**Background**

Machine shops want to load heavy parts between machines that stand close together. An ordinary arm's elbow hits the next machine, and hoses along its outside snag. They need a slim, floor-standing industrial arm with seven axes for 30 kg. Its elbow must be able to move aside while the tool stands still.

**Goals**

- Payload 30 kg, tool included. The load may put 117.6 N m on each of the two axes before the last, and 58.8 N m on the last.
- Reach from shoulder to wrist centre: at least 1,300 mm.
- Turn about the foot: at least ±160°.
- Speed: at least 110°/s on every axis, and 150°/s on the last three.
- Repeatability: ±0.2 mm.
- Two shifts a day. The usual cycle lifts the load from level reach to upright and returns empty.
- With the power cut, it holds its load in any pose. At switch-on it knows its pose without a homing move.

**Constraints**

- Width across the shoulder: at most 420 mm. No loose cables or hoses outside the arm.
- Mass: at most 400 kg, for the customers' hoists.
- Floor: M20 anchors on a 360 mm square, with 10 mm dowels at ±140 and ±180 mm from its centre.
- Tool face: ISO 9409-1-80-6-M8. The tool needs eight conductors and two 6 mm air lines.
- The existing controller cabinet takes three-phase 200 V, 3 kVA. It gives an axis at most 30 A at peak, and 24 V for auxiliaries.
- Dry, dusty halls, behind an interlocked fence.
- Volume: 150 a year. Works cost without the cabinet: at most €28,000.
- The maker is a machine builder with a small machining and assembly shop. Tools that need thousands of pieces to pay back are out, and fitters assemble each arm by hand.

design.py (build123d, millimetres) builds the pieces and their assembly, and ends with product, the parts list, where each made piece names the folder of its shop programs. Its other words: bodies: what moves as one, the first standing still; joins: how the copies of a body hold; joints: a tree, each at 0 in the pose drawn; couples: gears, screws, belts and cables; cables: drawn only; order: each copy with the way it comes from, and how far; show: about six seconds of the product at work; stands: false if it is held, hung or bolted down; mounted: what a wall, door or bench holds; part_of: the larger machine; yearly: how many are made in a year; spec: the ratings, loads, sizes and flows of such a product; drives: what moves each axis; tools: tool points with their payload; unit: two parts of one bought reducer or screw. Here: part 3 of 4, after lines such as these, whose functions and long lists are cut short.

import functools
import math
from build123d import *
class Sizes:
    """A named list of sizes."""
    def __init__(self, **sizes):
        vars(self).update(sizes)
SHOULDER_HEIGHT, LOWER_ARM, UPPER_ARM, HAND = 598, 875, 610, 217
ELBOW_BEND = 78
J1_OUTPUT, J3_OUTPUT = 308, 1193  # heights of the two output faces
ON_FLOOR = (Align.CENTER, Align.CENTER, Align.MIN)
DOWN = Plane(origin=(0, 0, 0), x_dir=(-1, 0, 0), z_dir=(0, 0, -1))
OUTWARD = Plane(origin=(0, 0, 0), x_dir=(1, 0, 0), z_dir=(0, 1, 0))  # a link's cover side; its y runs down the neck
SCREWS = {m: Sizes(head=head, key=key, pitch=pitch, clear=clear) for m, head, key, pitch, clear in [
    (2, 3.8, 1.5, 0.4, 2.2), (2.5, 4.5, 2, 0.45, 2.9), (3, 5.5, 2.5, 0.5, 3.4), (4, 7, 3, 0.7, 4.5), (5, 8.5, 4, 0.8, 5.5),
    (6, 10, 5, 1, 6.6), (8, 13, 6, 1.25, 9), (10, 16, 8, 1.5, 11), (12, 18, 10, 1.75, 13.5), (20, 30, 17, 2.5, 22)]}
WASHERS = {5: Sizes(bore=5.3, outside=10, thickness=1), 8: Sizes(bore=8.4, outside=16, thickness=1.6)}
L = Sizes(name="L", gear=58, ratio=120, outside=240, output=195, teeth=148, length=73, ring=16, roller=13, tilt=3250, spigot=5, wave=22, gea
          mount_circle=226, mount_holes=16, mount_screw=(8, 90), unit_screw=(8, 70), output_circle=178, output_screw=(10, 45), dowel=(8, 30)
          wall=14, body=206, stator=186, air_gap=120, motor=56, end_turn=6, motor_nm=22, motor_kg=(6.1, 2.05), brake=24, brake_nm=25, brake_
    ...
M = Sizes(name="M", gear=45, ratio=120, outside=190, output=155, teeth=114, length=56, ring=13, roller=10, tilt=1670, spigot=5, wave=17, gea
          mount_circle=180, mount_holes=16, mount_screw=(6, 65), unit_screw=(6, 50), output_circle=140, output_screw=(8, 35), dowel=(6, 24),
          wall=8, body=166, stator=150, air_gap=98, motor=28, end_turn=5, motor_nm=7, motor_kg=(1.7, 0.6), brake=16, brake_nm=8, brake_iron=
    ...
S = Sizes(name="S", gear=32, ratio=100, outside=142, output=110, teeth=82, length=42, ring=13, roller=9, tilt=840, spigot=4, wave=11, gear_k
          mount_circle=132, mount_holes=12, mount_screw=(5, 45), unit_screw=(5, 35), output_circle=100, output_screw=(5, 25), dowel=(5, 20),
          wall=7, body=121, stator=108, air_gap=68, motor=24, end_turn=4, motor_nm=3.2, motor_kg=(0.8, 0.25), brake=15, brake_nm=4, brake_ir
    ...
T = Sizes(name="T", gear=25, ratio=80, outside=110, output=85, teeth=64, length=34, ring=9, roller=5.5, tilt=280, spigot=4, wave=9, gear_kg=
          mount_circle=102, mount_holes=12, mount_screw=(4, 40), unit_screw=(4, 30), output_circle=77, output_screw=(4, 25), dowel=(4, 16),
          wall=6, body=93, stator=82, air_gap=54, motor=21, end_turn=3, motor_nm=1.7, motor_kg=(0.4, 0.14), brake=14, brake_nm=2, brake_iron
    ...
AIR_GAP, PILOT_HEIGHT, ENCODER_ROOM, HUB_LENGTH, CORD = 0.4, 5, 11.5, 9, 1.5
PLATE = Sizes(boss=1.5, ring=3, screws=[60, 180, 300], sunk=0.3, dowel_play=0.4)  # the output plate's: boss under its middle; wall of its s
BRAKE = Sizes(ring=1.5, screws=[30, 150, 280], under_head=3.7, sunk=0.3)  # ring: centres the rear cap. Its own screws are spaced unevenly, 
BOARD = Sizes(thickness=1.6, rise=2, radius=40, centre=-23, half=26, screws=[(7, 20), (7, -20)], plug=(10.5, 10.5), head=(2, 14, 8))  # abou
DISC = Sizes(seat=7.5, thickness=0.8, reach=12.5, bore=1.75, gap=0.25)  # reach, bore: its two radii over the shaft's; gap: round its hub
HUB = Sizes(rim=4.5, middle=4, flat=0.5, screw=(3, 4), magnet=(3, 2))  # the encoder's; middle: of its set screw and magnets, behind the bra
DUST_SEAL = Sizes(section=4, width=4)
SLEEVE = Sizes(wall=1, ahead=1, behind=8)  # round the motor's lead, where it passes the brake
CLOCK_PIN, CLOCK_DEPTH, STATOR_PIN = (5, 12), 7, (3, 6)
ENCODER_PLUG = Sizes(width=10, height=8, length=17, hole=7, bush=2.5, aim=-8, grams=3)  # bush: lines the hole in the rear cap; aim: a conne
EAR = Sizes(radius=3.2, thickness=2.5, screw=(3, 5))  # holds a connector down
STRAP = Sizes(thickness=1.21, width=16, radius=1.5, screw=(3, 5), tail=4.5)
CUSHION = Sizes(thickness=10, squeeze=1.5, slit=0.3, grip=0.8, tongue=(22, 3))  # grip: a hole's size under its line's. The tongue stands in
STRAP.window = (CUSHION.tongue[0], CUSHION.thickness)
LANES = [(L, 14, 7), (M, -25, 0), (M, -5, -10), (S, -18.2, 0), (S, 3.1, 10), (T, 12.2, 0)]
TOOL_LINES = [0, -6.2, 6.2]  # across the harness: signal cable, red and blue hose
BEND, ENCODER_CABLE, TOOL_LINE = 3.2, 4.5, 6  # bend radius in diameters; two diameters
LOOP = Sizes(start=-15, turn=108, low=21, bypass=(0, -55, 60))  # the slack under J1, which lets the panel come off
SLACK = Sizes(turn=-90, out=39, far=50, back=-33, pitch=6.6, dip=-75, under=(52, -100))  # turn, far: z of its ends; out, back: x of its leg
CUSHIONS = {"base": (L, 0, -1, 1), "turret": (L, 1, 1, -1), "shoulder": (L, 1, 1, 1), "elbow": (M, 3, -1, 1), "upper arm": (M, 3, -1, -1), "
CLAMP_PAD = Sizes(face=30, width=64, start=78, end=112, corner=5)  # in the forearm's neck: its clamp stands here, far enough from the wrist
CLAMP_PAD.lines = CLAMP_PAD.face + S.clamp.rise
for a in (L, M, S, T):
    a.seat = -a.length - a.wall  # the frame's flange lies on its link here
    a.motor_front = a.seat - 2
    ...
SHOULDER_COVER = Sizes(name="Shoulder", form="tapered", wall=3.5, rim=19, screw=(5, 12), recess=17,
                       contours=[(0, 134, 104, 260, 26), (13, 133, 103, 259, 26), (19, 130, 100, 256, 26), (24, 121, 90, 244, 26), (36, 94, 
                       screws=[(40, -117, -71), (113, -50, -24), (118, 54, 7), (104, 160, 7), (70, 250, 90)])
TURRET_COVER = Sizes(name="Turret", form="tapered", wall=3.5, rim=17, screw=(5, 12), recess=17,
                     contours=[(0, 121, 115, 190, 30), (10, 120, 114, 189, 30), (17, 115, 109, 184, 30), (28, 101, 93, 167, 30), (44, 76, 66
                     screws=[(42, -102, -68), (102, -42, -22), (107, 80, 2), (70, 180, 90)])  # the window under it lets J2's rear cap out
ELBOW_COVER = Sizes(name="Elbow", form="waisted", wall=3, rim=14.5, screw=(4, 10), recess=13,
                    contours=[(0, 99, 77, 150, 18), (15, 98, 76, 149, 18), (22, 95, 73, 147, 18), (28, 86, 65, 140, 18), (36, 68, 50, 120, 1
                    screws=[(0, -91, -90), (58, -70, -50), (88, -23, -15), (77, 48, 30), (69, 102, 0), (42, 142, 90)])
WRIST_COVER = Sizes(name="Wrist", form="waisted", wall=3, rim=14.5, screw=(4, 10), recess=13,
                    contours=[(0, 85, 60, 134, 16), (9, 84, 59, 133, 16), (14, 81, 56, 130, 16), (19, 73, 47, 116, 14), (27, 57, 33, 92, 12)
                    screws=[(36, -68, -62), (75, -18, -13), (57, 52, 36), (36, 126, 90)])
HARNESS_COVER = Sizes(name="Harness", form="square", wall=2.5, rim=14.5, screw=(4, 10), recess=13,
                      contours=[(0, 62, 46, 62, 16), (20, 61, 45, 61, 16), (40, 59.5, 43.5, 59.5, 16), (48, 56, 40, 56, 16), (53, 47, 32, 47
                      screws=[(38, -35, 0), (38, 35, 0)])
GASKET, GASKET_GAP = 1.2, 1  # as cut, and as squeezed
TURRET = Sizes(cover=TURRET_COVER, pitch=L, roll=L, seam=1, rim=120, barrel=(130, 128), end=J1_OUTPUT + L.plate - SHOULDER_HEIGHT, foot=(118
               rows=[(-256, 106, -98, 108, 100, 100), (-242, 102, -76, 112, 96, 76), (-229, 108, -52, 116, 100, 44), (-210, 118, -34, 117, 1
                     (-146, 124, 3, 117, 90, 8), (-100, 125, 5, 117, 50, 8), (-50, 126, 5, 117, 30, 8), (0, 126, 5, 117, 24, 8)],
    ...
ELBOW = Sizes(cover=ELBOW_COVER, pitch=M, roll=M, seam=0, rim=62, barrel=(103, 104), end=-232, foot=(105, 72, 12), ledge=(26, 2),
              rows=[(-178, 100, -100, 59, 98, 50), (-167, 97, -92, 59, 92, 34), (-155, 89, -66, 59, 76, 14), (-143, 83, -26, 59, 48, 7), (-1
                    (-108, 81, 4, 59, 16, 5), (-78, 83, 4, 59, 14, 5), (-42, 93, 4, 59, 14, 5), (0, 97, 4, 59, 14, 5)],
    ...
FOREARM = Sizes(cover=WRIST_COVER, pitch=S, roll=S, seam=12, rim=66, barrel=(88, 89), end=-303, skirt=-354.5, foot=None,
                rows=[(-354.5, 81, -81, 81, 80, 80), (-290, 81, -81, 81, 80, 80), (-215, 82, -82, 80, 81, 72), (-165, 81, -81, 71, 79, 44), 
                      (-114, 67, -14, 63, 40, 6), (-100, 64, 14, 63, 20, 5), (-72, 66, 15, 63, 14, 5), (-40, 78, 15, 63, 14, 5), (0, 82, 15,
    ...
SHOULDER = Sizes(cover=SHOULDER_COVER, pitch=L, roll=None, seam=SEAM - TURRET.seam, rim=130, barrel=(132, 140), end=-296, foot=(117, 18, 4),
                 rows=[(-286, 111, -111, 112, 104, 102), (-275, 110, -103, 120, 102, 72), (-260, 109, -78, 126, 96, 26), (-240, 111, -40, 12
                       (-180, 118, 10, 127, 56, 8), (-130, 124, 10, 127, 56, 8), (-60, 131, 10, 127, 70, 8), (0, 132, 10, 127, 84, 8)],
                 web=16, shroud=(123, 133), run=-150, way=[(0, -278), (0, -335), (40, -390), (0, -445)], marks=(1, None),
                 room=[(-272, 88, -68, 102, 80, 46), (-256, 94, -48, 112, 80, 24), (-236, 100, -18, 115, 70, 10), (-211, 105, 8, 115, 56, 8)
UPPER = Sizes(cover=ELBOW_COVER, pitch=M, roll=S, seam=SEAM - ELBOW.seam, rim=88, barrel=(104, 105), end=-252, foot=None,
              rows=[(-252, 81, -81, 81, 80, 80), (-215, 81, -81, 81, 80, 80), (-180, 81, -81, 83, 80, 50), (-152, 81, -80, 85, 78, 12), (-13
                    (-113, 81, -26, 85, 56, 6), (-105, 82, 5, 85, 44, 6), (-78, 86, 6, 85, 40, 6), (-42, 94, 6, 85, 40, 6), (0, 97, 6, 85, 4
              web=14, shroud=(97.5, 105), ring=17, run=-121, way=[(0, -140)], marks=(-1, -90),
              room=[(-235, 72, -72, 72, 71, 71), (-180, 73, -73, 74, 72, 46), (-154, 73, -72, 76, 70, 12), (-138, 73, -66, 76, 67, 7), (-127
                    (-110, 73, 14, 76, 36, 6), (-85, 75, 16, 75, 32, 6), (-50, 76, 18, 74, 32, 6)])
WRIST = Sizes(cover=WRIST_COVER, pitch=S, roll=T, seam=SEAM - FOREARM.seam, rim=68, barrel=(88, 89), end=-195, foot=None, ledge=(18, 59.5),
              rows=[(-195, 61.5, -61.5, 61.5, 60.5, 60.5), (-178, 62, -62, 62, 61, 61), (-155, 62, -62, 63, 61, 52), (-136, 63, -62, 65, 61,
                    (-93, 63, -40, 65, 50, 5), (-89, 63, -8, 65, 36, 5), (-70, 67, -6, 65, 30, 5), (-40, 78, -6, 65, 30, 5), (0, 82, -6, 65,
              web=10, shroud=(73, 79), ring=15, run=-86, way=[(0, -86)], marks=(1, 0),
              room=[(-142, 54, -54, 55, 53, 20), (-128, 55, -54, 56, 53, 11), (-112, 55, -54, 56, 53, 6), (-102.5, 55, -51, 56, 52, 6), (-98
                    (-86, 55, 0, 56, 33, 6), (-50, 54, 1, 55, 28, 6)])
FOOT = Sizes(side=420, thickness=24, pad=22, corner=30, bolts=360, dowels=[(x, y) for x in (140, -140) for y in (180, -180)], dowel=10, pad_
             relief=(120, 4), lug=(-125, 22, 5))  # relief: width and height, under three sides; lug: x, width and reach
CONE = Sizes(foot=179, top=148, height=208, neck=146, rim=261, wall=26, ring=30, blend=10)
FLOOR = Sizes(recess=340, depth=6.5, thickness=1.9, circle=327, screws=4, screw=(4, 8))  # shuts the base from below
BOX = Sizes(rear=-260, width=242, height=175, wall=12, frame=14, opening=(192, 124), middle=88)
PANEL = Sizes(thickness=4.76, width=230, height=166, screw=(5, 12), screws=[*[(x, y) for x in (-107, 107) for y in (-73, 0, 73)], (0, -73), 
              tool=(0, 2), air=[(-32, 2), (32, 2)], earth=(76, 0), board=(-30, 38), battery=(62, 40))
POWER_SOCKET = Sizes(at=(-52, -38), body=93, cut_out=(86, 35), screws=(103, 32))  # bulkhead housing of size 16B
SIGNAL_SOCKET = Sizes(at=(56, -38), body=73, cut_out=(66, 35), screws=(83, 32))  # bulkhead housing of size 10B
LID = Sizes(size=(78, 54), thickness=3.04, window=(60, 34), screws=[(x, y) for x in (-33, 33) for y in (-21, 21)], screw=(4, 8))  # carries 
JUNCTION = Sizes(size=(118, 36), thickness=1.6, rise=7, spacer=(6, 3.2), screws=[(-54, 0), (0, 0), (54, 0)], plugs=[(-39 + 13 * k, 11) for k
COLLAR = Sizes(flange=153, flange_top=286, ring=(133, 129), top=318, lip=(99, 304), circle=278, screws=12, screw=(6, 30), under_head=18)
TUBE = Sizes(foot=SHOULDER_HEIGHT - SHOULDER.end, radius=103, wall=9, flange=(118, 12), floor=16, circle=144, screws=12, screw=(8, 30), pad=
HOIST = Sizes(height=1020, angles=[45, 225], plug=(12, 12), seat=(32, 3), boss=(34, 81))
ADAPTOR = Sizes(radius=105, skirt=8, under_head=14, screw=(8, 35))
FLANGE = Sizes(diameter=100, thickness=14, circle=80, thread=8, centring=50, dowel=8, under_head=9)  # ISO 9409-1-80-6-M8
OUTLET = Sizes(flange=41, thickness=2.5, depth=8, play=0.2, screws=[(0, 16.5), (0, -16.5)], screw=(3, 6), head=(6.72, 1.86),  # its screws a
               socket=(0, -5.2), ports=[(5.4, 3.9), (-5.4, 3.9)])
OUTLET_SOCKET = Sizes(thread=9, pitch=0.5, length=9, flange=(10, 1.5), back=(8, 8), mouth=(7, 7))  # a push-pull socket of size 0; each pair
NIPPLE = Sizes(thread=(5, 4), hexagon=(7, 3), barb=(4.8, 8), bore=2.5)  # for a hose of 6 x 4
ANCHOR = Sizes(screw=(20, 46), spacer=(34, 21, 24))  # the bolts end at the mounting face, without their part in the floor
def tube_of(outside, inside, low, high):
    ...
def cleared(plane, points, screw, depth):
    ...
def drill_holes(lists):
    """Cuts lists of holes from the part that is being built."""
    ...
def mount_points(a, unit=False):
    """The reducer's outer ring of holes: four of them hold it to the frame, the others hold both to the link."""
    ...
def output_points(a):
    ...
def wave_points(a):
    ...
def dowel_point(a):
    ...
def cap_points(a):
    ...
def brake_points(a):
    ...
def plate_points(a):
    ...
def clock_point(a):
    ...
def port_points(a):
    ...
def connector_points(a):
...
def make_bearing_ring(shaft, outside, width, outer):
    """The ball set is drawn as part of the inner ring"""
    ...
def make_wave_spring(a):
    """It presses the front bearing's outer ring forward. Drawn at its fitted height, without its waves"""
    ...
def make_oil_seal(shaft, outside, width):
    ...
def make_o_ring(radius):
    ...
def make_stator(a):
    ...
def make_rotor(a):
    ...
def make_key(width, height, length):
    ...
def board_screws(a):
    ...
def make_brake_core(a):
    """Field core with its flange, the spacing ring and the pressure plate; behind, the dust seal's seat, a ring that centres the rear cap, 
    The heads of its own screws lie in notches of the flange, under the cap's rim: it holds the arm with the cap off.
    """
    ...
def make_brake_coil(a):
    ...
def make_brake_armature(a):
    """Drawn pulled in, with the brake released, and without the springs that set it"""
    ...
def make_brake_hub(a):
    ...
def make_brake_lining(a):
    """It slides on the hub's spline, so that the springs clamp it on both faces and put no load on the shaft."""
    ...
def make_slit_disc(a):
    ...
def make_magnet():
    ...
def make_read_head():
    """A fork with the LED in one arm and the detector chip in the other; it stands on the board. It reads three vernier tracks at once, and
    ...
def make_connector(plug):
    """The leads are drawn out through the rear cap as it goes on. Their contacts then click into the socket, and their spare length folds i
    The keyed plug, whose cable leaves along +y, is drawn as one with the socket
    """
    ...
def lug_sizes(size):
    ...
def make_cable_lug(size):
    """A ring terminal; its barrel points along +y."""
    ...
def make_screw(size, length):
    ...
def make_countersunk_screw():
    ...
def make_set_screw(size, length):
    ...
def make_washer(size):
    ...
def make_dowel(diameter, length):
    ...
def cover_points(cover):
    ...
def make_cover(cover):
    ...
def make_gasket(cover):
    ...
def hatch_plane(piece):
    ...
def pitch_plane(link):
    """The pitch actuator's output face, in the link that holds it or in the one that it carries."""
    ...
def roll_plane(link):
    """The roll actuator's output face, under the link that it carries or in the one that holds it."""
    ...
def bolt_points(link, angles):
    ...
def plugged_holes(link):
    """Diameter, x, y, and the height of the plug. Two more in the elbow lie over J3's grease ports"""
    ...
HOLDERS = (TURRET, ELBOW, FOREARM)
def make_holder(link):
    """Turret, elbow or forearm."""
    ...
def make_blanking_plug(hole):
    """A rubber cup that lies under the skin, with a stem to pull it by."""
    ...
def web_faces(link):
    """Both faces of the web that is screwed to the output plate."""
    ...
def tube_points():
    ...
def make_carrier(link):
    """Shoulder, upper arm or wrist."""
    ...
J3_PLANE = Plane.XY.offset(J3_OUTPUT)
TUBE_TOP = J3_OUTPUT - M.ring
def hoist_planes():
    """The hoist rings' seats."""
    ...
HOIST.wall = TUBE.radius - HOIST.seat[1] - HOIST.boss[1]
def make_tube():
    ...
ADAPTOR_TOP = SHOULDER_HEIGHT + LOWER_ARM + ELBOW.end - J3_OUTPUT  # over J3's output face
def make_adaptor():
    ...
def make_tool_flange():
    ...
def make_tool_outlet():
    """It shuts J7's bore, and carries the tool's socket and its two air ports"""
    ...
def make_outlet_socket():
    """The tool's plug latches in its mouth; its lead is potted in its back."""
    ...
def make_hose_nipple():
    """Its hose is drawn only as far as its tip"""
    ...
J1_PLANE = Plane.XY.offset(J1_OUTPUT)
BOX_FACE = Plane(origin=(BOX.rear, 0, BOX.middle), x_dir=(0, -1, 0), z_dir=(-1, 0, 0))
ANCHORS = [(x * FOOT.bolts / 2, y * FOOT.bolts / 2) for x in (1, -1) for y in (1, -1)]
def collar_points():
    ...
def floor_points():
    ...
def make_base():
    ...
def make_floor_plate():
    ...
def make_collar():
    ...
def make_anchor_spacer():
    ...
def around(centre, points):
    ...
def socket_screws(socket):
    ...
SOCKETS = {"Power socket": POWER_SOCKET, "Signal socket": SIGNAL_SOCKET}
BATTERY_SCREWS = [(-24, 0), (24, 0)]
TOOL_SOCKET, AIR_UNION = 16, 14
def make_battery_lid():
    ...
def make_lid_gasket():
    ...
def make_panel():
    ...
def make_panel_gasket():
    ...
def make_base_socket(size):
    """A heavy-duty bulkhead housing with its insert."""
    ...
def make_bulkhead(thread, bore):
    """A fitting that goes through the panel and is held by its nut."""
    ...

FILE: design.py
@functools.cache
def make_bulkhead_nut(thread):
    with BuildPart() as nut:
        with BuildSketch():
            RegularPolygon(thread / 2 + 2.5, 6, major_radius=False)
            Circle(thread / 2, mode=Mode.SUBTRACT)
        extrude(amount=4)
    return nut.part


@functools.cache
def make_board_spacer():
    return tube_of(*JUNCTION.spacer, 0, JUNCTION.rise)


@functools.cache
def make_junction_board():
    with BuildPart() as board:
        with BuildSketch():
            Rectangle(*JUNCTION.size)
            with Locations(*JUNCTION.screws):
                Circle(1.6, mode=Mode.SUBTRACT)
        extrude(amount=JUNCTION.thickness)
    return board.part


@functools.cache
def make_battery():
    with BuildPart() as pack:
        Box(56, 12, 3, align=ON_FLOOR)
        Box(38, 30, 17, align=ON_FLOOR)
        drill_holes([cleared(Plane.XY.offset(3), BATTERY_SCREWS, (3, 0), 3)])
    return pack.part


# ================================================================ the list of pieces
WHITE, BLUE, STEEL = "#e9e9e6 paint", "#1636c4 plastic", "steel"
PIECES, MAKERS = {}, {}


def made(name, maker, material, finish):
    PIECES[name], MAKERS[name] = {"folder": name.lower().replace(" ", "_"), "material": material, "finish": finish}, maker


def bought(name, maker, sold_as, **more):
    PIECES[name], MAKERS[name] = {"bought": sold_as, **more}, maker
    return name


def screw(size):
    return bought(f"Screw M{size[0]}x{size[1]}", (make_screw, *size), f"ISO4762 M{size[0]}x{size[1]}")


def dowel(size):
    return bought(f"Dowel {size[0]}x{size[1]}", (make_dowel, *size), f"ISO2338 {size[0]}x{size[1]}")


def washer(size):
    return bought(f"Washer M{size}", (make_washer, size), f"ISO7089 M{size}")


def thread(d, pitch, start, end, male=False):
    return {"male": male, "d": d, "pitch": pitch, "from": list(start), "to": list(end)}


made("Base", (make_base,), "cast iron", WHITE)
made("Base collar", (make_collar,), "cast iron", WHITE)
made("Turret", (make_holder, TURRET), "ductile iron", WHITE)
made("Shoulder", (make_carrier, SHOULDER), "ductile iron", WHITE)
made("Lower arm tube", (make_tube,), "ductile iron", WHITE)
made("Elbow adaptor", (make_adaptor,), "aluminium A356", WHITE)
made("Elbow", (make_holder, ELBOW), "ductile iron", WHITE)
made("Upper arm", (make_carrier, UPPER), "aluminium A356", WHITE)  # all A356 is aged to T6
made("Forearm", (make_holder, FOREARM), "aluminium A356", WHITE)
made("Wrist", (make_carrier, WRIST), "aluminium A356", WHITE)
made("Tool flange", (make_tool_flange,), "stainless steel 303", "stainless steel")
made("Tool outlet", (make_tool_outlet,), "aluminium 6061-T6", "black anodised aluminium")
made("Anchor spacer", (make_anchor_spacer,), "free-cutting steel 11SMnPb30", "brass")  # the finish is yellow zinc
made("Connector panel", (make_panel,), "mild steel S235", "zinc steel")
made("Floor plate", (make_floor_plate,), "mild steel S235", "zinc steel")
made("Battery lid", (make_battery_lid,), "mild steel S235", "zinc steel")
made("Lid gasket", (make_lid_gasket,), "rubber NBR", "black rubber")
made("Panel gasket", (make_panel_gasket,), "rubber NBR", "black rubber")
made("Board spacer", (make_board_spacer,), "acetal (POM)", "white plastic")
made("Junction board", (make_junction_board,), "FR4", "green")
made("Encoder board", (make_encoder_board,), "FR4", "green")
for cover in (SHOULDER_COVER, TURRET_COVER, ELBOW_COVER, WRIST_COVER, HARNESS_COVER):
    made(f"{cover.name} cover", (make_cover, cover), "ABS", "#e9e9e6 plastic" if cover is HARNESS_COVER else BLUE)
    made(f"{cover.name} gasket", (make_gasket, cover), "rubber NBR", "black rubber")
for name in CUSHIONS:
    made(f"Cushion {name}", (make_cushion, name), "rubber NBR", "black rubber")

for a in (L, M, S, T):
    made(f"Frame {a.name}", (make_frame, a), *(("cast iron", "cast iron") if a in (L, M) else ("aluminium 6061-T6", "aluminium")))
    made(f"Hollow shaft {a.name}", (make_shaft, a), "alloy steel 42CrMo4", STEEL)
    made(f"Encoder hub {a.name}", (make_encoder_hub, a), "stainless steel 420", "stainless steel")
    made(f"Rear cap {a.name}", (make_rear_cap, a), "aluminium 6061-T6", "aluminium")
    made(f"Output plate {a.name}", (make_output_plate, a), "steel C45", "brass")  # the finish is yellow zinc
    made(f"Guard tube {a.name}", (make_guard_tube, a), "aluminium 6061-T6", "aluminium")
    made(f"Guard bush {a.name}", (make_guard_bush, a), "acetal (POM)", "white plastic")
    if a is not T:
        made(f"Lead sleeve {a.name}", (make_lead_sleeve, a), "phenolic laminate", "#6b4a2a plastic")
        made(f"Harness clamp {a.name}", (make_harness_clamp, a), "stainless steel 304", "stainless steel")
    reducer = f"strain wave reducer, hollow hat type, size {a.gear}, {a.ratio}:1, with a crossed-roller output bearing of {a.output} x {a.roller:g} for {a.tilt} N m of tilt"
    bought(f"Flexspline {a.name}", (make_flexspline, a), reducer, material=STEEL, finish="blackened steel", grams=1000 * a.gear_kg[0])
    bought(f"Circular spline {a.name}", (make_circular_spline, a), reducer, material=STEEL, finish=STEEL, grams=1000 * a.gear_kg[1],
           threads=[thread(holes.diameter, holes.pitch, (x, y, 0), (x, y, -holes.depth)) for holes in spline_holes(a) for x, y in holes.points])
    bought(f"Wave generator {a.name}", (make_wave_generator, a), reducer, material=STEEL, finish=STEEL, grams=1000 * a.gear_kg[2])
    bought(f"Stator {a.name}", (make_stator, a), f"frameless servo motor stator {a.stator} x {a.motor}, 200 V, {a.motor_nm} N m", material=STEEL, finish="copper", grams=1000 * a.motor_kg[0])
    bought(f"Rotor {a.name}", (make_rotor, a), f"magnet rotor for the {a.stator} frameless motor", material=STEEL, finish="nickel", grams=1000 * a.motor_kg[1])
    brake = f"spring-applied holding brake 24 V, {a.brake_nm} N m, bore {a.shaft}"
    bought(f"Brake core {a.name}", (make_brake_core, a), brake, material=STEEL, finish="zinc steel", grams=a.brake_g[0],
           threads=[thread(2, 0.4, (x, y, a.brake_back - BOARD.rise), (x, y, a.brake_back + 3.5)) for x, y in board_screws(a)])
    bought(f"Brake coil {a.name}", (make_brake_coil, a), brake, material="copper", finish="copper", grams=a.brake_g[1])
    bought(f"Brake armature {a.name}", (make_brake_armature, a), brake, material=STEEL, finish="blackened steel", grams=a.brake_g[2])
    bought(f"Brake lining {a.name}", (make_brake_lining, a), brake, material=STEEL, finish="#6b5a44 plastic", grams=a.brake_g[3])
    bought(f"Brake hub {a.name}", (make_brake_hub, a), brake, material=STEEL, finish="blackened steel", grams=a.brake_g[4])
    # The front bearing runs in the reducer's grease, the rear one in the motor's room.
    for name, kind, bore, (code, *sizes) in (("Front", "open", a.track, a.front_bearing), ("Rear", "2RS", a.shaft, a.rear_bearing)):
        bearing = "ball bearing {} {} C3, {} x {} x {}".format(code, kind, bore, *sizes)
        bought(f"{name} bearing inner ring {a.name}", (make_bearing_ring, bore, *sizes, False), bearing, material=STEEL, finish=STEEL)
        bought(f"{name} bearing outer ring {a.name}", (make_bearing_ring, bore, *sizes, True), bearing, material=STEEL, finish=STEEL)
    bought(f"Wave spring {a.name}", (make_wave_spring, a), "preload wave spring for a bore of {}, fitted {}, free {}, {} N".format(a.front_bearing[1], *a.spring), material="spring steel", finish="blackened steel")
    for name, sizes in (("Shaft seal", (a.track, *a.seal)), ("Nose seal", (a.nose, *a.nose_seal))):
        bought(f"{name} {a.name}", (make_oil_seal, *sizes), "radial oil seal, pressure type for 1 bar at 12 m/s, {} x {} x {}".format(*sizes), material="rubber FKM", finish="black rubber")
    sizes = (a.guard[0], *a.tail_seal)
    bought(f"Tail seal {a.name}", (make_oil_seal, *sizes), "dry-running rotary seal with a PTFE lip {} x {} x {}".format(*sizes), material="rubber FKM", finish="black rubber")
    sizes = (a.shaft, a.shaft + 2 * DUST_SEAL.section, DUST_SEAL.width)
    bought(f"Dust seal {a.name}", (make_oil_seal, *sizes), "dry-running dust seal with a PTFE lip {} x {} x {}".format(*sizes), material="rubber FKM", finish="black rubber")
    for name, radius in zip(("Brim O-ring", "Output O-ring"), ring_radii(a)):
        bought(f"{name} {a.name}", (make_o_ring, radius), f"ORING {2 * radius - CORD:g}x{CORD}", material="rubber NBR")
    bought(f"Slit disc {a.name}", (make_slit_disc, a), f"glass code disc {a.shaft + 2 * DISC.reach:g} x {a.shaft + 2 * DISC.bore:g}, absolute, three vernier tracks", material="glass", finish="clear")
    bought(f"Key {a.name}", (make_key, *a.key), "low parallel key DIN 6885-3 {} x {} x {}".format(*a.key), material=STEEL, finish=STEEL)
bought("Read head", (make_read_head,), "absolute optical encoder read head 5 V 40 mA, 17 bits a turn, SSI clock and data, with its own LED driver", material="PC", finish="black plastic", grams=1)
for name, plug, rating, finish in (*((f"Motor connector {a.name}", a.plug, f"250 V {a.plug.amps} A", "white plastic") for a in (L, M, S)), ("Encoder connector", ENCODER_PLUG, "30 V 1.5 A", "black plastic")):
    bought(name, (make_connector, plug), f"keyed and latched plug with cable clamp, and angled socket, 2 x 3 poles, {rating}", material="PA6", finish=finish, grams=plug.grams)
for a in (L, M, S, T):
    bought(f"Earth lug M{a.earth_screw[0]}", (make_cable_lug, a.earth_screw[0]), f"ring terminal M{a.earth_screw[0]}", material="copper", finish="tin")
for hole in (TURRET.key_hole, ELBOW.key_hole, FOREARM.key_hole, FOREARM.big_hole[1]):
    bought(f"Blanking plug {hole}", (make_blanking_plug, hole), f"blanking plug for a hole of {hole}", material="rubber EPDM", finish="white rubber")
bought("Set screw", (make_set_screw, *HUB.screw), "ISO4026 M{}x{}".format(*HUB.screw))
for _, size in (L.port, T.port):
    bought(f"Grease plug M{size[0]}", (make_set_screw, *size), "ISO4026 M{}x{}".format(*size))
bought("Hoist plug", (make_set_screw, *HOIST.plug), "ISO4026 M{}x{}".format(*HOIST.plug))
bought("Magnet", (make_magnet,), "MAGNET {}x{}".format(*HUB.magnet))
bought("Outlet screw", (make_countersunk_screw,), "ISO10642 M{}x{}".format(*OUTLET.screw))
bought("Anchor bolt", (make_screw, *ANCHOR.screw), f"socket head anchor bolt M{ANCHOR.screw[0]}", material=STEEL, finish="blackened steel", hosted=True)  # goes into the cell's foundation; drawn only as far as the mounting face
bought("Outlet socket", (make_outlet_socket,), "sealed push-pull panel socket M9 x 0.5, keyed, 8 poles of 2.5 A, with a potted lead", material="brass", finish="nickel", grams=6,
       threads=[thread(OUTLET_SOCKET.thread, OUTLET_SOCKET.pitch, (0, 0, 0), (0, 0, -OUTLET_SOCKET.length), male=True)])
bought("Hose nipple", (make_hose_nipple,), "barbed nipple M5 with captive sealing ring, for 6 x 4 hose, 10 bar", material="brass", finish="nickel",
       threads=[thread(NIPPLE.thread[0], SCREWS[NIPPLE.thread[0]].pitch, (0, 0, 0), (0, 0, -NIPPLE.thread[1]), male=True)])
bought("Power socket", (make_base_socket, POWER_SOCKET), "heavy-duty bulkhead connector 16B with four modules, 250 V, 10 A a pole on 25 poles, 16 A on 8, 40 A on 6, and earth", material="aluminium", finish="grey paint", grams=290)
bought("Signal socket", (make_base_socket, SIGNAL_SOCKET), "heavy-duty bulkhead connector 10B, 42 poles and earth", material="aluminium", finish="grey paint", grams=220)
for name, size, bore, sold_as in (("Tool socket", TOOL_SOCKET, 11, "panel socket M16, 8 poles"), ("Air union", AIR_UNION, 4, "bulkhead push-in union for 6 mm hose")):
    bought(name, (make_bulkhead, size, bore), sold_as, material="brass", finish="nickel", threads=[thread(size, 1, (0, 0, 0), (0, 0, -16), male=True)])
    bought(f"{name} nut", (make_bulkhead_nut, size), f"thin nut M{size} x 1", material="brass", finish="nickel", threads=[thread(size, 1, (0, 0, 0), (0, 0, 4))])
bought("Backup battery", (make_battery,), "protected primary battery pack 3.6 V 3.3 Ah with keyed socket", material="ABS", finish="black plastic", grams=45)

# ================================================================ where the copies stand, and the order in which they go in
J2_AT, J4_AT, J6_AT = Pos(0, 0, SHOULDER_HEIGHT), Pos(0, 0, SHOULDER_HEIGHT + LOWER_ARM), Pos(0, 0, SHOULDER_HEIGHT + LOWER_ARM + UPPER_ARM)
BENT = J4_AT * Rot(0, ELBOW_BEND, 0) * J4_AT.inverse()
for link, name, body, place in ((TURRET, "Turret", "turret", J2_AT), (SHOULDER, "Shoulder", "lower arm", J2_AT * Rot(180, 0, 0)), (ELBOW, "Elbow", "elbow", J4_AT * Rot(0, 0, 180)),
                                (UPPER, "Upper arm", "upper arm", J4_AT * Rot(0, 180, 0)), (FOREARM, "Forearm", "forearm", J6_AT), (WRIST, "Wrist", "wrist", J6_AT * Rot(180, 0, 0))):
    link.name, link.body, link.place = name, body, place
LINKS = (TURRET, SHOULDER, ELBOW, UPPER, FOREARM, WRIST)
CHAIN = ["base", *(link.body for link in LINKS), "flange"]
# fixed, output: the actuator's place as the link before it and the link after it see it.
AXES = [Sizes(name=f"J{k + 1}", a=a, on=CHAIN[k], moves=CHAIN[k + 1], rotor=f"J{k + 1} rotor", fixed=fixed, output=output, swing=swing, speed=speed) for k, (a, fixed, output, swing, speed) in enumerate([
    (L, J1_PLANE.location, TURRET.place * roll_plane(TURRET).location, 180, 130),
    (L, TURRET.place * pitch_plane(TURRET).location, SHOULDER.place * pitch_plane(SHOULDER).location, 125, 130),
    (M, J3_PLANE.location, J3_PLANE.location * Rot(0, 0, 180), 170, 130),
    (M, ELBOW.place * pitch_plane(ELBOW).location, UPPER.place * pitch_plane(UPPER).location, 110, 130),
    (S, UPPER.place * roll_plane(UPPER).location, FOREARM.place * roll_plane(FOREARM).location, 170, 170),
    (S, FOREARM.place * pitch_plane(FOREARM).location, WRIST.place * pitch_plane(WRIST).location, 110, 170),
    (T, WRIST.place * roll_plane(WRIST).location, WRIST.place * roll_plane(WRIST).location, 180, 200)])]
J1, J2, J3, J4, J5, J6, J7 = AXES
FLIP = Rot(180, 0, 0)
PLACES, BODIES, JOINS, ORDER = {}, {body: [] for body in [*CHAIN, *(axis.rotor for axis in AXES)]}, [], []


def posed(body, place):
    return BENT * place if body in (*CHAIN[4:], J5.rotor, J6.rotor, J7.rotor) else place


def point(body, place, at=(0, 0, 0)):
    return [round(v, 3) for v in (posed(body, place) * Pos(*at)).position]


def toward(body, place, move):
    return [round(v, 5) for v in (posed(body, place) * Pos(*move)).position - posed(body, place).position]


def fit(name, body, *places):
    """Gives a body copies of a piece, and returns their names."""
    first = len(PLACES.setdefault(name, []))
    PLACES[name] += [posed(body, place) for place in places]
    copies = [f"{name}-{k + 1}" for k in range(first, len(PLACES[name]))]
    BODIES[body] += copies
    return copies


def step(copies, body, place, travel, way=(0, 0, 1)):
    return {"put": copies, "from": toward(body, place, way), "travel": travel}


def fasten(size, body, face, points):
    """Screws whose heads bear on a face."""
    return step(fit(screw(size), body, *(face * Pos(x, y) for x, y in points)), body, face, size[1] + 15)


def fasten_on_washers(size, body, face, points):
    """Each screw comes with its washer on."""
    groups = []
    for x, y in points:
        bolt = fit(screw(size), body, face * Pos(x, y, WASHERS[size[0]].thickness))
        groups.append(f"{bolt[0]} with its washer")
        ORDER.append({"group": groups[-1], "steps": [{"put": bolt}, step(fit(washer(size[0]), body, face * Pos(x, y)), body, face, size[1] + 5, (0, 0, -1))]})
    return step([f"@{group}" for group in groups], body, face, size[1] + 15)


def fasten_link(link, *words):
    return (fasten_on_washers if "aluminium" in PIECES[link.name]["material"] else fasten)(*words)


def join(one, other, how):
    JOINS.append([one[0], other[0], how])


def press_dowel(size, body, place, into):
    pin = fit(dowel(size), body, place)
    join(pin, into, "press")
    return step(pin, body, place, size[1] + 10)


def earth_lug_at(axis):
    """The lug's place, with its barrel toward the motor connector."""
    a, (x, y), (plug, place) = axis.a, earth_point(axis.a), connectors(axis.a)[0]
    back = DOWN.offset(-a.rear)
    way = back.to_local_coords((place * Pos(0, -plug.width / 2)).position) - Vector(x, y)
    return axis.fixed * back.location * Pos(x, y) * Rot(0, 0, math.degrees(math.atan2(-way.X, way.Y))), way.length


def build_actuator(axis):
    """On the bench: shaft and bearings, then motor, brake and encoder from behind, then the reducer from the front.

    Each bearing is pressed onto the shaft by its inner ring, and slides into the frame. The rear one is bonded there and locates the shaft; the front one floats on its spring.
    A thin fitting sleeve takes the seals' lips over the key seat.
    The output's dowel is pressed into the loose reducer, which hangs from the press's nest by the two output threads beside the dowel's hole: the force stays in the circular spline, off rollers and flexspline.
    """
    a, at, body, rotor = axis.a, axis.fixed, axis.on, axis.rotor
    size = "S" if a is T else a.name  # of the motor's sleeve and connector
    own = lambda name, owner, place=Pos(): fit(f"{name} {a.name}", owner, at * place)
    front = lambda copies, travel=-2 * a.rear: step(copies, body, at, travel)
    behind = lambda copies, travel=-a.rear: step(copies, body, at, travel, (0, 0, -1))
    tail_seal = own("Tail seal", rotor, Pos(0, 0, a.tail))
    frame, shaft, seal, spring = own("Frame", body), own("Hollow shaft", rotor), own("Shaft seal", body, Pos(0, 0, a.seal_at)), own("Wave spring", body)
    bearings = [own(f"{name} bearing outer ring", body, Pos(0, 0, z)) + own(f"{name} bearing inner ring", rotor, Pos(0, 0, z)) for name, z in (("Front", a.bearing_back), ("Rear", a.seat))]
    key, stator, magnets, spline = own("Key", rotor, key_plane(a).location), own("Stator", body), own("Rotor", rotor), own("Brake hub", rotor)
    stator_pin = press_dowel(STATOR_PIN, body, at * stator_pin_plane(a).offset((a.stator - a.body) / 2 - STATOR_PIN[1] / 4).location, frame)
    brake = own("Brake core", body) + own("Brake coil", body) + own("Brake armature", body) + own("Brake lining", rotor)
    sleeve = fit(f"Lead sleeve {size}", body, at * Pos(*connector_points(a)[0], a.brake_front + SLEEVE.ahead) * FLIP)
    dust_seal, hub, disc, cap, bush = own("Dust seal", body, Pos(0, 0, a.brake_back)), own("Encoder hub", rotor), own("Slit disc", rotor), own("Rear cap", body), own("Guard bush", body)
    counter = [step(fit("Magnet", rotor, place), rotor, place, 10) for place in (at * holes.plane.offset(-holes.depth).location for holes in hub_holes(a)[1:])]
    set_screw = fit("Set screw", rotor, at * Pos(0, flat_plane(a).origin.Y + HUB.screw[1], a.brake_back - HUB.middle) * Rot(-90, 0, 0))
    board_at = at * Pos(a.board_at, 0, a.brake_back - BOARD.rise) * FLIP
    board, head = fit("Encoder board", body, board_at), fit("Read head", body, board_at * Pos(0, 0, BOARD.thickness))
    sockets = [words for name, (plug, place) in zip((f"Motor connector {size}", "Encoder connector"), connectors(a))
               for words in (behind(fit(name, body, at * place), 30), fasten(EAR.screw, body, at * place * Pos(0, 0, EAR.thickness), [ear_point(plug)]))]
    lug_at = earth_lug_at(axis)[0]
    earth = [behind(fit(f"Earth lug M{a.earth_screw[0]}", body, lug_at), 10), fasten(a.earth_screw, body, lug_at * Pos(0, 0, lug_sizes(a.earth_screw[0]).thickness), [(0, 0)])]
    o_ring = own("Brim O-ring", body, Pos(0, 0, 0.575 - a.length))
    reducer = own("Flexspline", body) + own("Wave generator", rotor) + fit(f"Circular spline {a.name}", axis.moves, axis.output)
    output_pin = press_dowel(a.dowel, axis.moves, axis.output * Pos(*dowel_point(a)[0], -1.25 * a.dowel[0]), reducer[2:])
    for one, other, how in ((bearings[0][1:], shaft, "press"), (bearings[1][1:], shaft, "press"), (bearings[1], frame, "glue"), (seal, frame, "press"), (key, shaft, "press"), (stator, frame, "glue"),
                            (magnets, shaft, "glue"), (spline, shaft, "glue"), (sleeve, brake, "glue"), (dust_seal, brake, "press"), (disc, hub, "glue"), *((magnet["put"], hub, "glue") for magnet in counter),
                            (head, board, "solder"), (bush, cap, "press"), (tail_seal, shaft, "press")):
        join(one, other, how)
    axis.motor, axis.reducer = stator + magnets, reducer
    ORDER.extend([
        {"group": f"{axis.name} shaft", "steps": [{"put": shaft}, behind(bearings[0]), behind(tail_seal, 10)]},
        {"group": f"{axis.name} encoder disc", "steps": [{"put": hub}, *counter, behind(disc, 10)]},
        {"group": f"{axis.name} encoder board", "steps": [{"put": board}, behind(head, 10)]},
        {"group": f"{axis.name} cap", "steps": [{"put": cap}, front(bush, 25), *earth]},
        {"group": f"{axis.name} reducer", "steps": [{"put": reducer[::-1]}, output_pin]},
        {"group": f"{axis.name} actuator", "steps": [
            {"put": frame}, stator_pin, front(seal), front(spring), front([f"@{axis.name} shaft"]), behind(bearings[1]),
            {"put": key, "path": [toward(body, at, (0, a.key[1], 0)), toward(body, at, (0, 0, a.rear))]},
            behind(stator), behind(magnets), behind(spline), behind(brake),
            fasten(a.brake_screw, body, at * Pos(0, 0, a.brake_back + a.brake_flange - BRAKE.under_head) * FLIP, [(x, -y) for x, y in brake_points(a)]),
            behind(sleeve), behind(dust_seal), behind([f"@{axis.name} encoder disc"]), step(set_screw, body, at, a.body / 2, (0, 1, 0)),
            step([f"@{axis.name} encoder board"], body, at, a.body / 2, (1, 0, 0)), fasten((2, 6), body, board_at * Pos(0, 0, BOARD.thickness), BOARD.screws),
            behind([f"@{axis.name} cap"]), fasten(a.cap_screw, body, at * DOWN.offset(-a.rear).location, cap_points(a)), *sockets,
            front(o_ring), front([f"@{axis.name} reducer"]), fasten(a.unit_screw, body, at * Pos(0, 0, -a.ring), mount_points(a, unit=True)),
            fasten(a.wave_screw, rotor, at * Pos(0, 0, a.web[1] - a.web[0]), wave_points(a))]}])


def install_actuator(axis, link):
    """Into its link, over a dowel; then the O-ring and the output plate with its seal, its grease plugs and the guard tube, and the plate's own screws."""
    build_actuator(axis)
    a, at, body = axis.a, axis.output, axis.moves
    plate, guard = fit(f"Output plate {a.name}", body, at), fit(f"Guard tube {a.name}", body, at)
    seal = fit(f"Nose seal {a.name}", body, at * Pos(0, 0, a.nose_seal[1] - PLATE.boss) * FLIP)
    plugs = fit(f"Grease plug M{a.port[1][0]}", body, *(at * Pos(x, y, a.top) for x, y in port_points(a)))
    join(seal, plate, "press")
    join(guard, plate, "glue")
    ORDER.extend([
        {**press_dowel(CLOCK_PIN, axis.on, axis.fixed * Pos(*clock_point(a)[0], a.seat - CLOCK_DEPTH), [f"{link}-1"]), "travel": 20 - a.seat},
        step([f"@{axis.name} actuator"], axis.on, axis.fixed, 100 - a.rear), fasten(a.mount_screw, axis.on, axis.fixed * Pos(0, 0, -a.ring), mount_points(a)),
        step(fit(f"Output O-ring {a.name}", body, at * Pos(0, 0, -0.575)), body, at, 30),
        {"group": f"{axis.name} output", "steps": [{"put": plate}, step(seal, body, at, 20, (0, 0, -1)), step(guard, body, at, 20, (0, 0, -1)), step(plugs, body, at, 20)]},
        step([f"@{axis.name} output"], body, at, 30 - a.rear), fasten(a.plate_screw, body, at * Pos(0, 0, a.plate_grip), plate_points(a))])


def install_holder(link, size):
    """Onto a roll output. The inner screws go straight down through their key holes, while the barrel is empty."""
    floor = link.place * Pos(0, 0, link.end + link.flange)
    ORDER.append(step(fit(link.name, link.body, link.place), link.body, link.place, 120))
    if link.outside:
        ORDER.append(fasten(size, link.body, floor, bolt_points(link, link.outside)))
    ORDER.append({**fasten_link(link, size, link.body, floor, bolt_points(link, link.inside)), "travel": link.barrel[0] - link.end + size[1]})
    for hole, *at in plugged_holes(link):
        plug = fit(f"Blanking plug {hole}", link.body, link.place * Pos(*at))
        join(plug, [f"{link.name}-1"], "press")
        ORDER.append(step(plug, link.body, link.place, 20))


def install_carrier(link):
    """Over a pitch actuator's reducer, onto its output."""
    web = link.place * OUTWARD.offset(web_faces(link)[1]).location
    ORDER.append(step(fit(link.name, link.body, link.place), link.body, web, 260))
    ORDER.append(fasten_link(link, link.pitch.output_screw, link.body, web, output_points(link.pitch)))


def harness_face(link):
    """The face over which the harness leaves a pitch joint's bore: the actuator's rear cap, or the web. The link's clamp stands on it too, but for the forearm's."""
    return link.seam + link.pitch.seat - link.pitch.rear if link in HOLDERS else web_faces(link)[1]


def install_clamp(a, body, face, side, cushion):
    """side: 0 in the link that holds the actuator, 1 on a web."""
    at = face * Pos(0, a.clamp.at[side])
    rubber, saddle = fit(f"Cushion {cushion}", body, at * Pos(0, CUSHION.thickness / 2) * Rot(90, 0, 0)), fit(f"Harness clamp {a.name}", body, at)
    ORDER.extend([step(rubber, body, face, 20), step(saddle, body, face, 55), fasten(STRAP.screw, body, face * Pos(0, 0, STRAP.thickness), clamp_points(a, side))])


def install_cover(cover, body, seat):
    top = seat * Pos(0, 0, GASKET_GAP)
    ORDER.extend([step(fit(f"{cover.name} gasket", body, seat * Pos(0, 0, (GASKET_GAP - GASKET) / 2)), body, seat, 70), step(fit(f"{cover.name} cover", body, top), body, seat, 80),
                  fasten(cover.screw, body, top * Pos(0, 0, cover.wall), cover_points(cover))])


PANEL_AT = BOX_FACE.location * Pos(0, 0, GASKET_GAP)
PANEL_FRONT, PANEL_BACK = PANEL_AT * Pos(0, 0, PANEL.thickness), Rot(0, 180, 0)
JUNCTION_AT = PANEL_AT * Pos(*PANEL.board, -JUNCTION.rise) * PANEL_BACK
LID_AT = PANEL_FRONT * Pos(*PANEL.battery, GASKET_GAP)
BATTERY_AT, EARTH_AT = LID_AT * PANEL_BACK, PANEL_AT * Pos(*PANEL.earth) * PANEL_BACK * Rot(0, 0, -90)


def install_panel():
    out = lambda copies: step(copies, "base", PANEL_AT, 40)
    back = lambda copies: step(copies, "base", PANEL_AT, 40, (0, 0, -1))
    steps = [{"put": fit("Connector panel", "base", PANEL_AT)}]
    for name, socket in SOCKETS.items():
        steps += [out(fit(name, "base", PANEL_FRONT * Pos(*socket.at))), fasten((4, 8), "base", PANEL_FRONT * Pos(0, 0, 4), around(socket.at, socket_screws(socket)))]
    for name, points in (("Tool socket", [PANEL.tool]), ("Air union", PANEL.air)):
        steps += [out(fit(name, "base", *(PANEL_FRONT * Pos(*p) for p in points))), back(fit(f"{name} nut", "base", *(PANEL_AT * Pos(*p, -4) for p in points)))]
    steps += [back(fit("Earth lug M5", "base", EARTH_AT)), fasten((5, 6), "base", EARTH_AT * Pos(0, 0, lug_sizes(5).thickness), [(0, 0)]),
              back(fit("Board spacer", "base", *(JUNCTION_AT * Pos(x, y, -JUNCTION.rise) for x, y in JUNCTION.screws))), back(fit("Junction board", "base", JUNCTION_AT)),
              fasten((3, 12), "base", JUNCTION_AT * Pos(0, 0, JUNCTION.thickness), JUNCTION.screws)]
    battery = [{"put": fit("Battery lid", "base", LID_AT)}, back(fit("Backup battery", "base", BATTERY_AT)), fasten((3, 6), "base", BATTERY_AT * Pos(0, 0, 3), BATTERY_SCREWS)]
    ORDER.extend([{"group": "panel", "steps": steps}, out(fit("Panel gasket", "base", BOX_FACE.location * Pos(0, 0, (GASKET_GAP - GASKET) / 2))), out(["@panel"]), fasten(PANEL.screw, "base", PANEL_FRONT, PANEL.screws),
                  {"group": "battery", "steps": battery}, out(fit("Lid gasket", "base", LID_AT * Pos(0, 0, -(GASKET_GAP + GASKET) / 2))), out(["@battery"]), fasten(LID.screw, "base", LID_AT * Pos(0, 0, LID.thickness), LID.screws)])


ORDER.append({"put": fit("Base", "base", Pos())})
install_actuator(J1, "Base")
ORDER.extend([press_dowel(CLOCK_PIN, "base", Pos(COLLAR.circle / 2, 0, CONE.rim - CLOCK_DEPTH), ["Base-1"]), step(fit("Base collar", "base", Pos()), "base", Pos(), 80),
              fasten(COLLAR.screw, "base", Pos(0, 0, CONE.rim + COLLAR.under_head), collar_points())])
install_holder(TURRET, L.output_screw)
install_actuator(J2, "Turret")
install_carrier(SHOULDER)
ORDER.extend([press_dowel(TUBE.dowel, "lower arm", Pos(TUBE.dowel_at, 0, TUBE.foot - TUBE.dowel[1] / 2), ["Shoulder-1"]), step(fit("Lower arm tube", "lower arm", Pos()), "lower arm", Pos(), 40),
              {**fasten(TUBE.screw, "lower arm", Pos(0, 0, TUBE.foot + TUBE.floor), tube_points()), "travel": TUBE_TOP - TUBE.foot + 40},
              *(step(fit("Hoist plug", "lower arm", plane.location), "lower arm", plane.location, 30) for plane in hoist_planes())])
install_actuator(J3, "Lower arm tube")

ORDER.append(step(fit("Elbow adaptor", "elbow", J3.output), "elbow", Pos(), 40))
ORDER.append({**fasten_on_washers(M.output_screw, "elbow", J3.output * Pos(0, 0, M.plate + ADAPTOR.under_head), output_points(M)), "travel": 80})
ORDER.append(press_dowel(M.dowel, "elbow", J3.output * Pos(*bolt_points(ELBOW, [0])[0], ADAPTOR_TOP - M.dowel[1] / 2), ["Elbow adaptor-1"]))
install_holder(ELBOW, ADAPTOR.screw)
install_actuator(J4, "Elbow")
install_carrier(UPPER)
install_actuator(J5, "Upper arm")
install_holder(FOREARM, S.output_screw)
install_actuator(J6, "Forearm")
install_carrier(WRIST)
install_actuator(J7, "Wrist")
FLANGE_AT, OUTLET_AT = J7.output * Pos(0, 0, T.plate), J7.output * Pos(0, 0, T.top)
SOCKET_AT, NIPPLES_AT = OUTLET_AT * Pos(*OUTLET.socket, OUTLET.thickness - OUTLET_SOCKET.flange[1]), [OUTLET_AT * Pos(x, y, -OUTLET.depth) * FLIP for x, y in OUTLET.ports]
# The outlet gets its nipples, hoses and socket on the bench. Its three lines are fed in from the flange, and it follows them.
ORDER.extend([step(fit("Tool flange", "flange", FLANGE_AT), "flange", FLANGE_AT, 30), fasten(T.output_screw, "flange", FLANGE_AT * Pos(0, 0, FLANGE.under_head), output_points(T)),
              {"group": "outlet", "steps": [{"put": fit("Tool outlet", "flange", OUTLET_AT)}, step(fit("Hose nipple", "flange", *NIPPLES_AT), "flange", NIPPLES_AT[0], 15),
                                            step(fit("Outlet socket", "flange", SOCKET_AT), "flange", SOCKET_AT, 30)]},
              step(["@outlet"], "flange", FLANGE_AT, 50),
              step(fit("Outlet screw", "flange", *(OUTLET_AT * Pos(x, y, OUTLET.thickness) for x, y in OUTLET.screws)), "flange", FLANGE_AT, 30)])
# The rest of the harness is drawn through the bores now, and all of it is clamped on both sides of each pitch joint and under J1.
install_clamp(L, "base", J1.fixed * DOWN.offset(-L.rear).location, 0, "base")
for link in LINKS:
    install_clamp(link.pitch, link.body, link.place * OUTWARD.offset(CLAMP_PAD.face if link is FOREARM else harness_face(link)).location, int(link not in HOLDERS), link.name.lower())
    install_cover(link.cover, link.body, link.place * OUTWARD.offset(link.rim).location)
install_cover(HARNESS_COVER, "lower arm", hatch_plane(TUBE).location)
install_cover(HARNESS_COVER, "forearm", FOREARM.place * hatch_plane(FOREARM).location)
install_panel()
FLOOR_AT = DOWN.offset(-FLOOR.depth).location
ORDER.extend([step(fit("Floor plate", "base", FLOOR_AT), "base", FLOOR_AT, 20), fasten(FLOOR.screw, "base", FLOOR_AT * Pos(0, 0, FLOOR.thickness), floor_points())])
# The arm is built on an open stand, and is anchored last, in its cell.
ORDER.append(step(fit("Anchor spacer", "base", *(Pos(x, y, FOOT.pad) for x, y in ANCHORS)), "base", Pos(), 30))
ORDER.append(step(fit("Anchor bolt", "base", *(Pos(x, y, FOOT.pad + ANCHOR.spacer[2]) for x, y in ANCHORS)), "base", Pos(), 80))


# ================================================================ the harness
EARTH_WIRE = "#9ac21c plastic"


def spine():
    """The corners of the harness's middle line, with their bodies, from the loop under J1 to the tool outlet."""
    high = J1_OUTPUT + L.rear - L.clamp.rise
    corners = [("base", Vector(0, y, z)) for y, z in ((LOOP.start, LOOP.low), (LOOP.turn, LOOP.low), (LOOP.turn, high), (0, high))]
    for link in LINKS:
        y = harness_face(link) + link.pitch.clamp.rise
        way = [(y, 0), (y, link.run), *link.way]
        corners += [(link.body, (link.place * Pos(0, *corner)).position) for corner in (way[::-1] if link in HOLDERS else way)]
    return corners + [("flange", (OUTLET_AT * Pos(0, 0, -OUTLET.depth)).position)]


def lane(across, through):
    corners, out = spine(), []
    for k, (body, corner) in enumerate(corners):
        ways = [(b[1] - a[1]).normalized() for a, b in zip(corners, corners[1:])][max(k - 1, 0):k + 1]
        normals = [Vector(1, 0, 0).cross(way) for way in ways]
        out.append((body, corner + Vector(across, 0 if k else -across, 0) + (normals[0] + normals[-1]) * through / (1 + normals[0].dot(normals[-1]))))
    return out


def cable(diameter, finish, corners):
    """A cable from end to end, rounded at each corner."""
    through = []
    for k, (body, corner) in enumerate(corners):
        before = (corner - corners[k - 1][1]).normalized() if k else None
        after = (corners[k + 1][1] - corner).normalized() if k < len(corners) - 1 else None
        if before is None or after is None:
            marks = [(corner, before or after)]
        else:
            reach = max(BEND * diameter * math.tan(math.radians(before.get_angle(after)) / 2), 3)
            marks = [(corner - before * reach, before), (corner + after * reach, after)]
        through += [[body, point(body, Pos(), at), toward(body, Pos(), way)] for at, way in marks]
    return {"d": diameter, "finish": finish, "through": through}


def spot(place, *at):
    return (place * Pos(*at)).position


def leaving(start):
    """From a terminal behind the panel into the base."""
    return [("base", start), ("base", start + Vector(50, 0, 0))]


def in_wrist(*corners):
    return [("wrist", spot(WRIST.place, *corner)) for corner in corners]


WRIST_LINES = harness_face(WRIST) + S.clamp.rise


def tool_line(shift, end):
    """With the harness as far as J6, in whose bore the row becomes a stack; then through the wrist's clamp, round the slack and through J7 to its end at the outlet."""
    y, back = WRIST_LINES + shift, SLACK.back + SLACK.pitch * shift / max(TOOL_LINES)
    corners = [corner for corner in lane(shift, 0) if corner[0] in CHAIN[:-2]]
    corners += in_wrist(*[(shift / math.sqrt(2), 0, shift / math.sqrt(2))] * bool(shift), (0, y, shift), (0, y, SLACK.turn), (SLACK.out, y, SLACK.turn), (SLACK.out, y, SLACK.far), (back, y, SLACK.far),
                        (back, WRIST_LINES, WRIST.run), (back - SLACK.back, 0, WRIST.run))
    return corners + [("flange", spot(end, 0, 0, far)) for far in (20, 0)]


def to_actuator(axis, start, diameter, side):
    """With the harness as far as the link that holds the actuator, and there to its motor connector (side 1) or its encoder connector (side -1)."""
    a, body, (plug, place) = axis.a, axis.on, connectors(axis.a)[side < 0]
    ahead = lambda far, high=0: (body, spot(axis.fixed * place, 0, plug.length + far, plug.height / 2 + high))
    bend = BEND * diameter + 1
    if axis is J1:  # the cable to the far connector goes round the harness
        return leaving(start) + [(body, Vector(LOOP.bypass))] * (side < 0) + [ahead(bend, 2 * bend), ahead(bend), ahead(0)]
    across, through = LANES[AXES.index(axis) - 1][1:]
    corners = lane(side * across, through)
    last = max(k for k, corner in enumerate(corners) if corner[0] == body)
    if axis is J3:
        tail = [*corners[:last - 1], ahead(bend, 2 * bend), ahead(bend)]
    elif axis is J5:
        tail = [*corners[:last], ahead(bend, 3 * bend), ahead(bend)]
    elif axis is J7:
        low = WRIST_LINES + min(TOOL_LINES)
        way = [(low, 0), (low, SLACK.dip)] + [SLACK.under] * (side < 0)
        tail = [*corners[:last - 2], *in_wrist(*((side * across, *corner) for corner in way)), ahead(bend if side < 0 else 0.7 * bend)]
    else:
        tail = [*corners[:last - 1], ahead(a.body / 2 - plug.length - 6)]
    return leaving(start) + tail + [ahead(0)]


def harness():
    cables = []
    for k, axis in enumerate(AXES):
        a, at, body = axis.a, axis.fixed, axis.on
        motor, encoder = connector_points(a)
        pin = spot(PANEL_FRONT * Pos(*POWER_SOCKET.at), 18 * (k // 2) - 27, 16 * (k % 2) - 8, -12)
        cables.append(cable(a.power_d, "#e0701a plastic", to_actuator(axis, pin, a.power_d, 1)))
        cables.append(cable(ENCODER_CABLE, "#2f8a3c plastic", to_actuator(axis, spot(JUNCTION_AT, *JUNCTION.plugs[k], JUNCTION.thickness), ENCODER_CABLE, -1)))
        inside, beside = a.rear - a.plug.height + 2, (motor[0], motor[1] + a.lead / 2 + SLEEVE.wall + 0.5)
        cables.append(cable(a.lead, "black plastic", [(body, spot(at, *motor, a.motor_back)), (body, spot(at, *motor, inside))]))
        cables.append(cable(1, "yellow plastic", [(body, spot(at, *beside, a.brake_back)), (body, spot(at, *beside, inside))]))
        cables.append(cable(2.5, "grey plastic", [(body, spot(at, *encoder, a.brake_back - BOARD.rise - BOARD.thickness)), (body, spot(at, *encoder, a.rear - ENCODER_PLUG.height + 2))]))
        lug, (lug_at, far) = lug_sizes(a.earth_screw[0]), earth_lug_at(axis)
        cables.append(cable(a.earth, EARTH_WIRE, [(body, spot(lug_at, 0, y, lug.barrel / 2)) for y in (lug.reach, far)]))
    ends = [SOCKET_AT * FLIP * Pos(0, 0, OUTLET_SOCKET.length + OUTLET_SOCKET.back[1]), *(at * Pos(0, 0, NIPPLE.hexagon[1] + NIPPLE.barb[1]) for at in NIPPLES_AT)]
    for shift, start, end, finish in zip(TOOL_LINES, (PANEL.tool, *PANEL.air[::-1]), ends, ("black rubber", "red plastic", "blue plastic")):
        cables.append(cable(TOOL_LINE, finish, leaving(spot(PANEL_FRONT, *start, -16)) + tool_line(shift, end)))
    for diameter, finish, start, end in ((7, "grey plastic", spot(PANEL_FRONT, *SIGNAL_SOCKET.at, -12), spot(JUNCTION_AT, *JUNCTION.feed, JUNCTION.thickness)),
                                         *((1.5, colour, spot(BATTERY_AT, 12 + 2 * k, -8, 17), spot(JUNCTION_AT * Pos(k, 0), *JUNCTION.battery, JUNCTION.thickness)) for k, colour in ((-1, "red plastic"), (1, "black plastic"))),
                                         (3.5, EARTH_WIRE, spot(PANEL_FRONT * Pos(*POWER_SOCKET.at), 27, 8, -12), spot(EARTH_AT, 0, lug_sizes(5).reach - 2, lug_sizes(5).barrel))):
        cables.append(cable(diameter, finish, [("base", start), *(("base", Vector(BOX.rear + 22 + BEND * diameter, p.Y, p.Z)) for p in (start, end)), ("base", end)]))
    return cables


def copies(name):
    maker, *sizes = MAKERS[name]
    return [place * maker(*sizes) for place in PLACES[name]]


if __name__ == "__main__":
    assembly = Compound(children=[
        *copies("Base"),  # Base
        *copies("Base collar"),  # Base collar
        *copies("Turret"),  # Turret
        *copies("Shoulder"),  # Shoulder
        *copies("Lower arm tube"),  # Lower arm tube
        *copies("Elbow adaptor"),  # Elbow adaptor
        *copies("Elbow"),  # Elbow
        *copies("Upper arm"),  # Upper arm
        *copies("Forearm"),  # Forearm
        *copies("Wrist"),  # Wrist
        *copies("Tool flange"),  # Tool flange
        *copies("Tool outlet"),  # Tool outlet
        *copies("Anchor spacer"),  # Anchor spacer
        *copies("Connector panel"),  # Connector panel
        *copies("Floor plate"),  # Floor plate
        *copies("Battery lid"),  # Battery lid
        *copies("Lid gasket"),  # Lid gasket
        *copies("Panel gasket"),  # Panel gasket
        *copies("Board spacer"),  # Board spacer
        *copies("Junction board"),  # Junction board
        *copies("Encoder board"),  # Encoder board
        *copies("Shoulder cover"),  # Shoulder cover
        *copies("Shoulder gasket"),  # Shoulder gasket
        *copies("Turret cover"),  # Turret cover
        *copies("Turret gasket"),  # Turret gasket
        *copies("Elbow cover"),  # Elbow cover
        *copies("Elbow gasket"),  # Elbow gasket
        *copies("Wrist cover"),  # Wrist cover
        *copies("Wrist gasket"),  # Wrist gasket
        *copies("Harness cover"),  # Harness cover
        *copies("Harness gasket"),  # Harness gasket
        *copies("Cushion base"),  # Cushion base
        *copies("Cushion turret"),  # Cushion turret
        *copies("Cushion shoulder"),  # Cushion shoulder
        *copies("Cushion elbow"),  # Cushion elbow
        *copies("Cushion upper arm"),  # Cushion upper arm
        *copies("Cushion forearm"),  # Cushion forearm
        *copies("Cushion wrist"),  # Cushion wrist
        *copies("Frame L"),  # Frame L
        *copies("Hollow shaft L"),  # Hollow shaft L
        *copies("Encoder hub L"),  # Encoder hub L
        *copies("Rear cap L"),  # Rear cap L
        *copies("Output plate L"),  # Output plate L
        *copies("Guard tube L"),  # Guard tube L
        *copies("Guard bush L"),  # Guard bush L
        *copies("Lead sleeve L"),  # Lead sleeve L
        *copies("Harness clamp L"),  # Harness clamp L
        *copies("Flexspline L"),  # Flexspline L
        *copies("Circular spline L"),  # Circular spline L
        *copies("Wave generator L"),  # Wave generator L
        *copies("Stator L"),  # Stator L
        *copies("Rotor L"),  # Rotor L
        *copies("Brake core L"),  # Brake core L
        *copies("Brake coil L"),  # Brake coil L
        *copies("Brake armature L"),  # Brake armature L
        *copies("Brake lining L"),  # Brake lining L
        *copies("Brake hub L"),  # Brake hub L
        *copies("Front bearing inner ring L"),  # Front bearing inner ring L
        *copies("Front bearing outer ring L"),  # Front bearing outer ring L
        *copies("Rear bearing inner ring L"),  # Rear bearing inner ring L
        *copies("Rear bearing outer ring L"),  # Rear bearing outer ring L
        *copies("Wave spring L"),  # Wave spring L
        *copies("Shaft seal L"),  # Shaft seal L
        *copies("Nose seal L"),  # Nose seal L
        *copies("Tail seal L"),  # Tail seal L
        *copies("Dust seal L"),  # Dust seal L
        *copies("Brim O-ring L"),  # Brim O-ring L
        *copies("Output O-ring L"),  # Output O-ring L
        *copies("Slit disc L"),  # Slit disc L
        *copies("Key L"),  # Key L
        *copies("Frame M"),  # Frame M
        *copies("Hollow shaft M"),  # Hollow shaft M
        *copies("Encoder hub M"),  # Encoder hub M
        *copies("Rear cap M"),  # Rear cap M
        *copies("Output plate M"),  # Output plate M
        *copies("Guard tube M"),  # Guard tube M
        *copies("Guard bush M"),  # Guard bush M
        *copies("Lead sleeve M"),  # Lead sleeve M
        *copies("Harness clamp M"),  # Harness clamp M
        *copies("Flexspline M"),  # Flexspline M
        *copies("Circular spline M"),  # Circular spline M
        *copies("Wave generator M"),  # Wave generator M
        *copies("Stator M"),  # Stator M
        *copies("Rotor M"),  # Rotor M
        *copies("Brake core M"),  # Brake core M
        *copies("Brake coil M"),  # Brake coil M
        *copies("Brake armature M"),  # Brake armature M
        *copies("Brake lining M"),  # Brake lining M
        *copies("Brake hub M"),  # Brake hub M
        *copies("Front bearing inner ring M"),  # Front bearing inner ring M
        *copies("Front bearing outer ring M"),  # Front bearing outer ring M
        *copies("Rear bearing inner ring M"),  # Rear bearing inner ring M
        *copies("Rear bearing outer ring M"),  # Rear bearing outer ring M
        *copies("Wave spring M"),  # Wave spring M
        *copies("Shaft seal M"),  # Shaft seal M
        *copies("Nose seal M"),  # Nose seal M
        *copies("Tail seal M"),  # Tail seal M
        *copies("Dust seal M"),  # Dust seal M
        *copies("Brim O-ring M"),  # Brim O-ring M
        *copies("Output O-ring M"),  # Output O-ring M
        *copies("Slit disc M"),  # Slit disc M
        *copies("Key M"),  # Key M
        *copies("Frame S"),  # Frame S
        *copies("Hollow shaft S"),  # Hollow shaft S
        *copies("Encoder hub S"),  # Encoder hub S
        *copies("Rear cap S"),  # Rear cap S
        *copies("Output plate S"),  # Output plate S
        *copies("Guard tube S"),  # Guard tube S
        *copies("Guard bush S"),  # Guard bush S
        *copies("Lead sleeve S"),  # Lead sleeve S
        *copies("Harness clamp S"),  # Harness clamp S
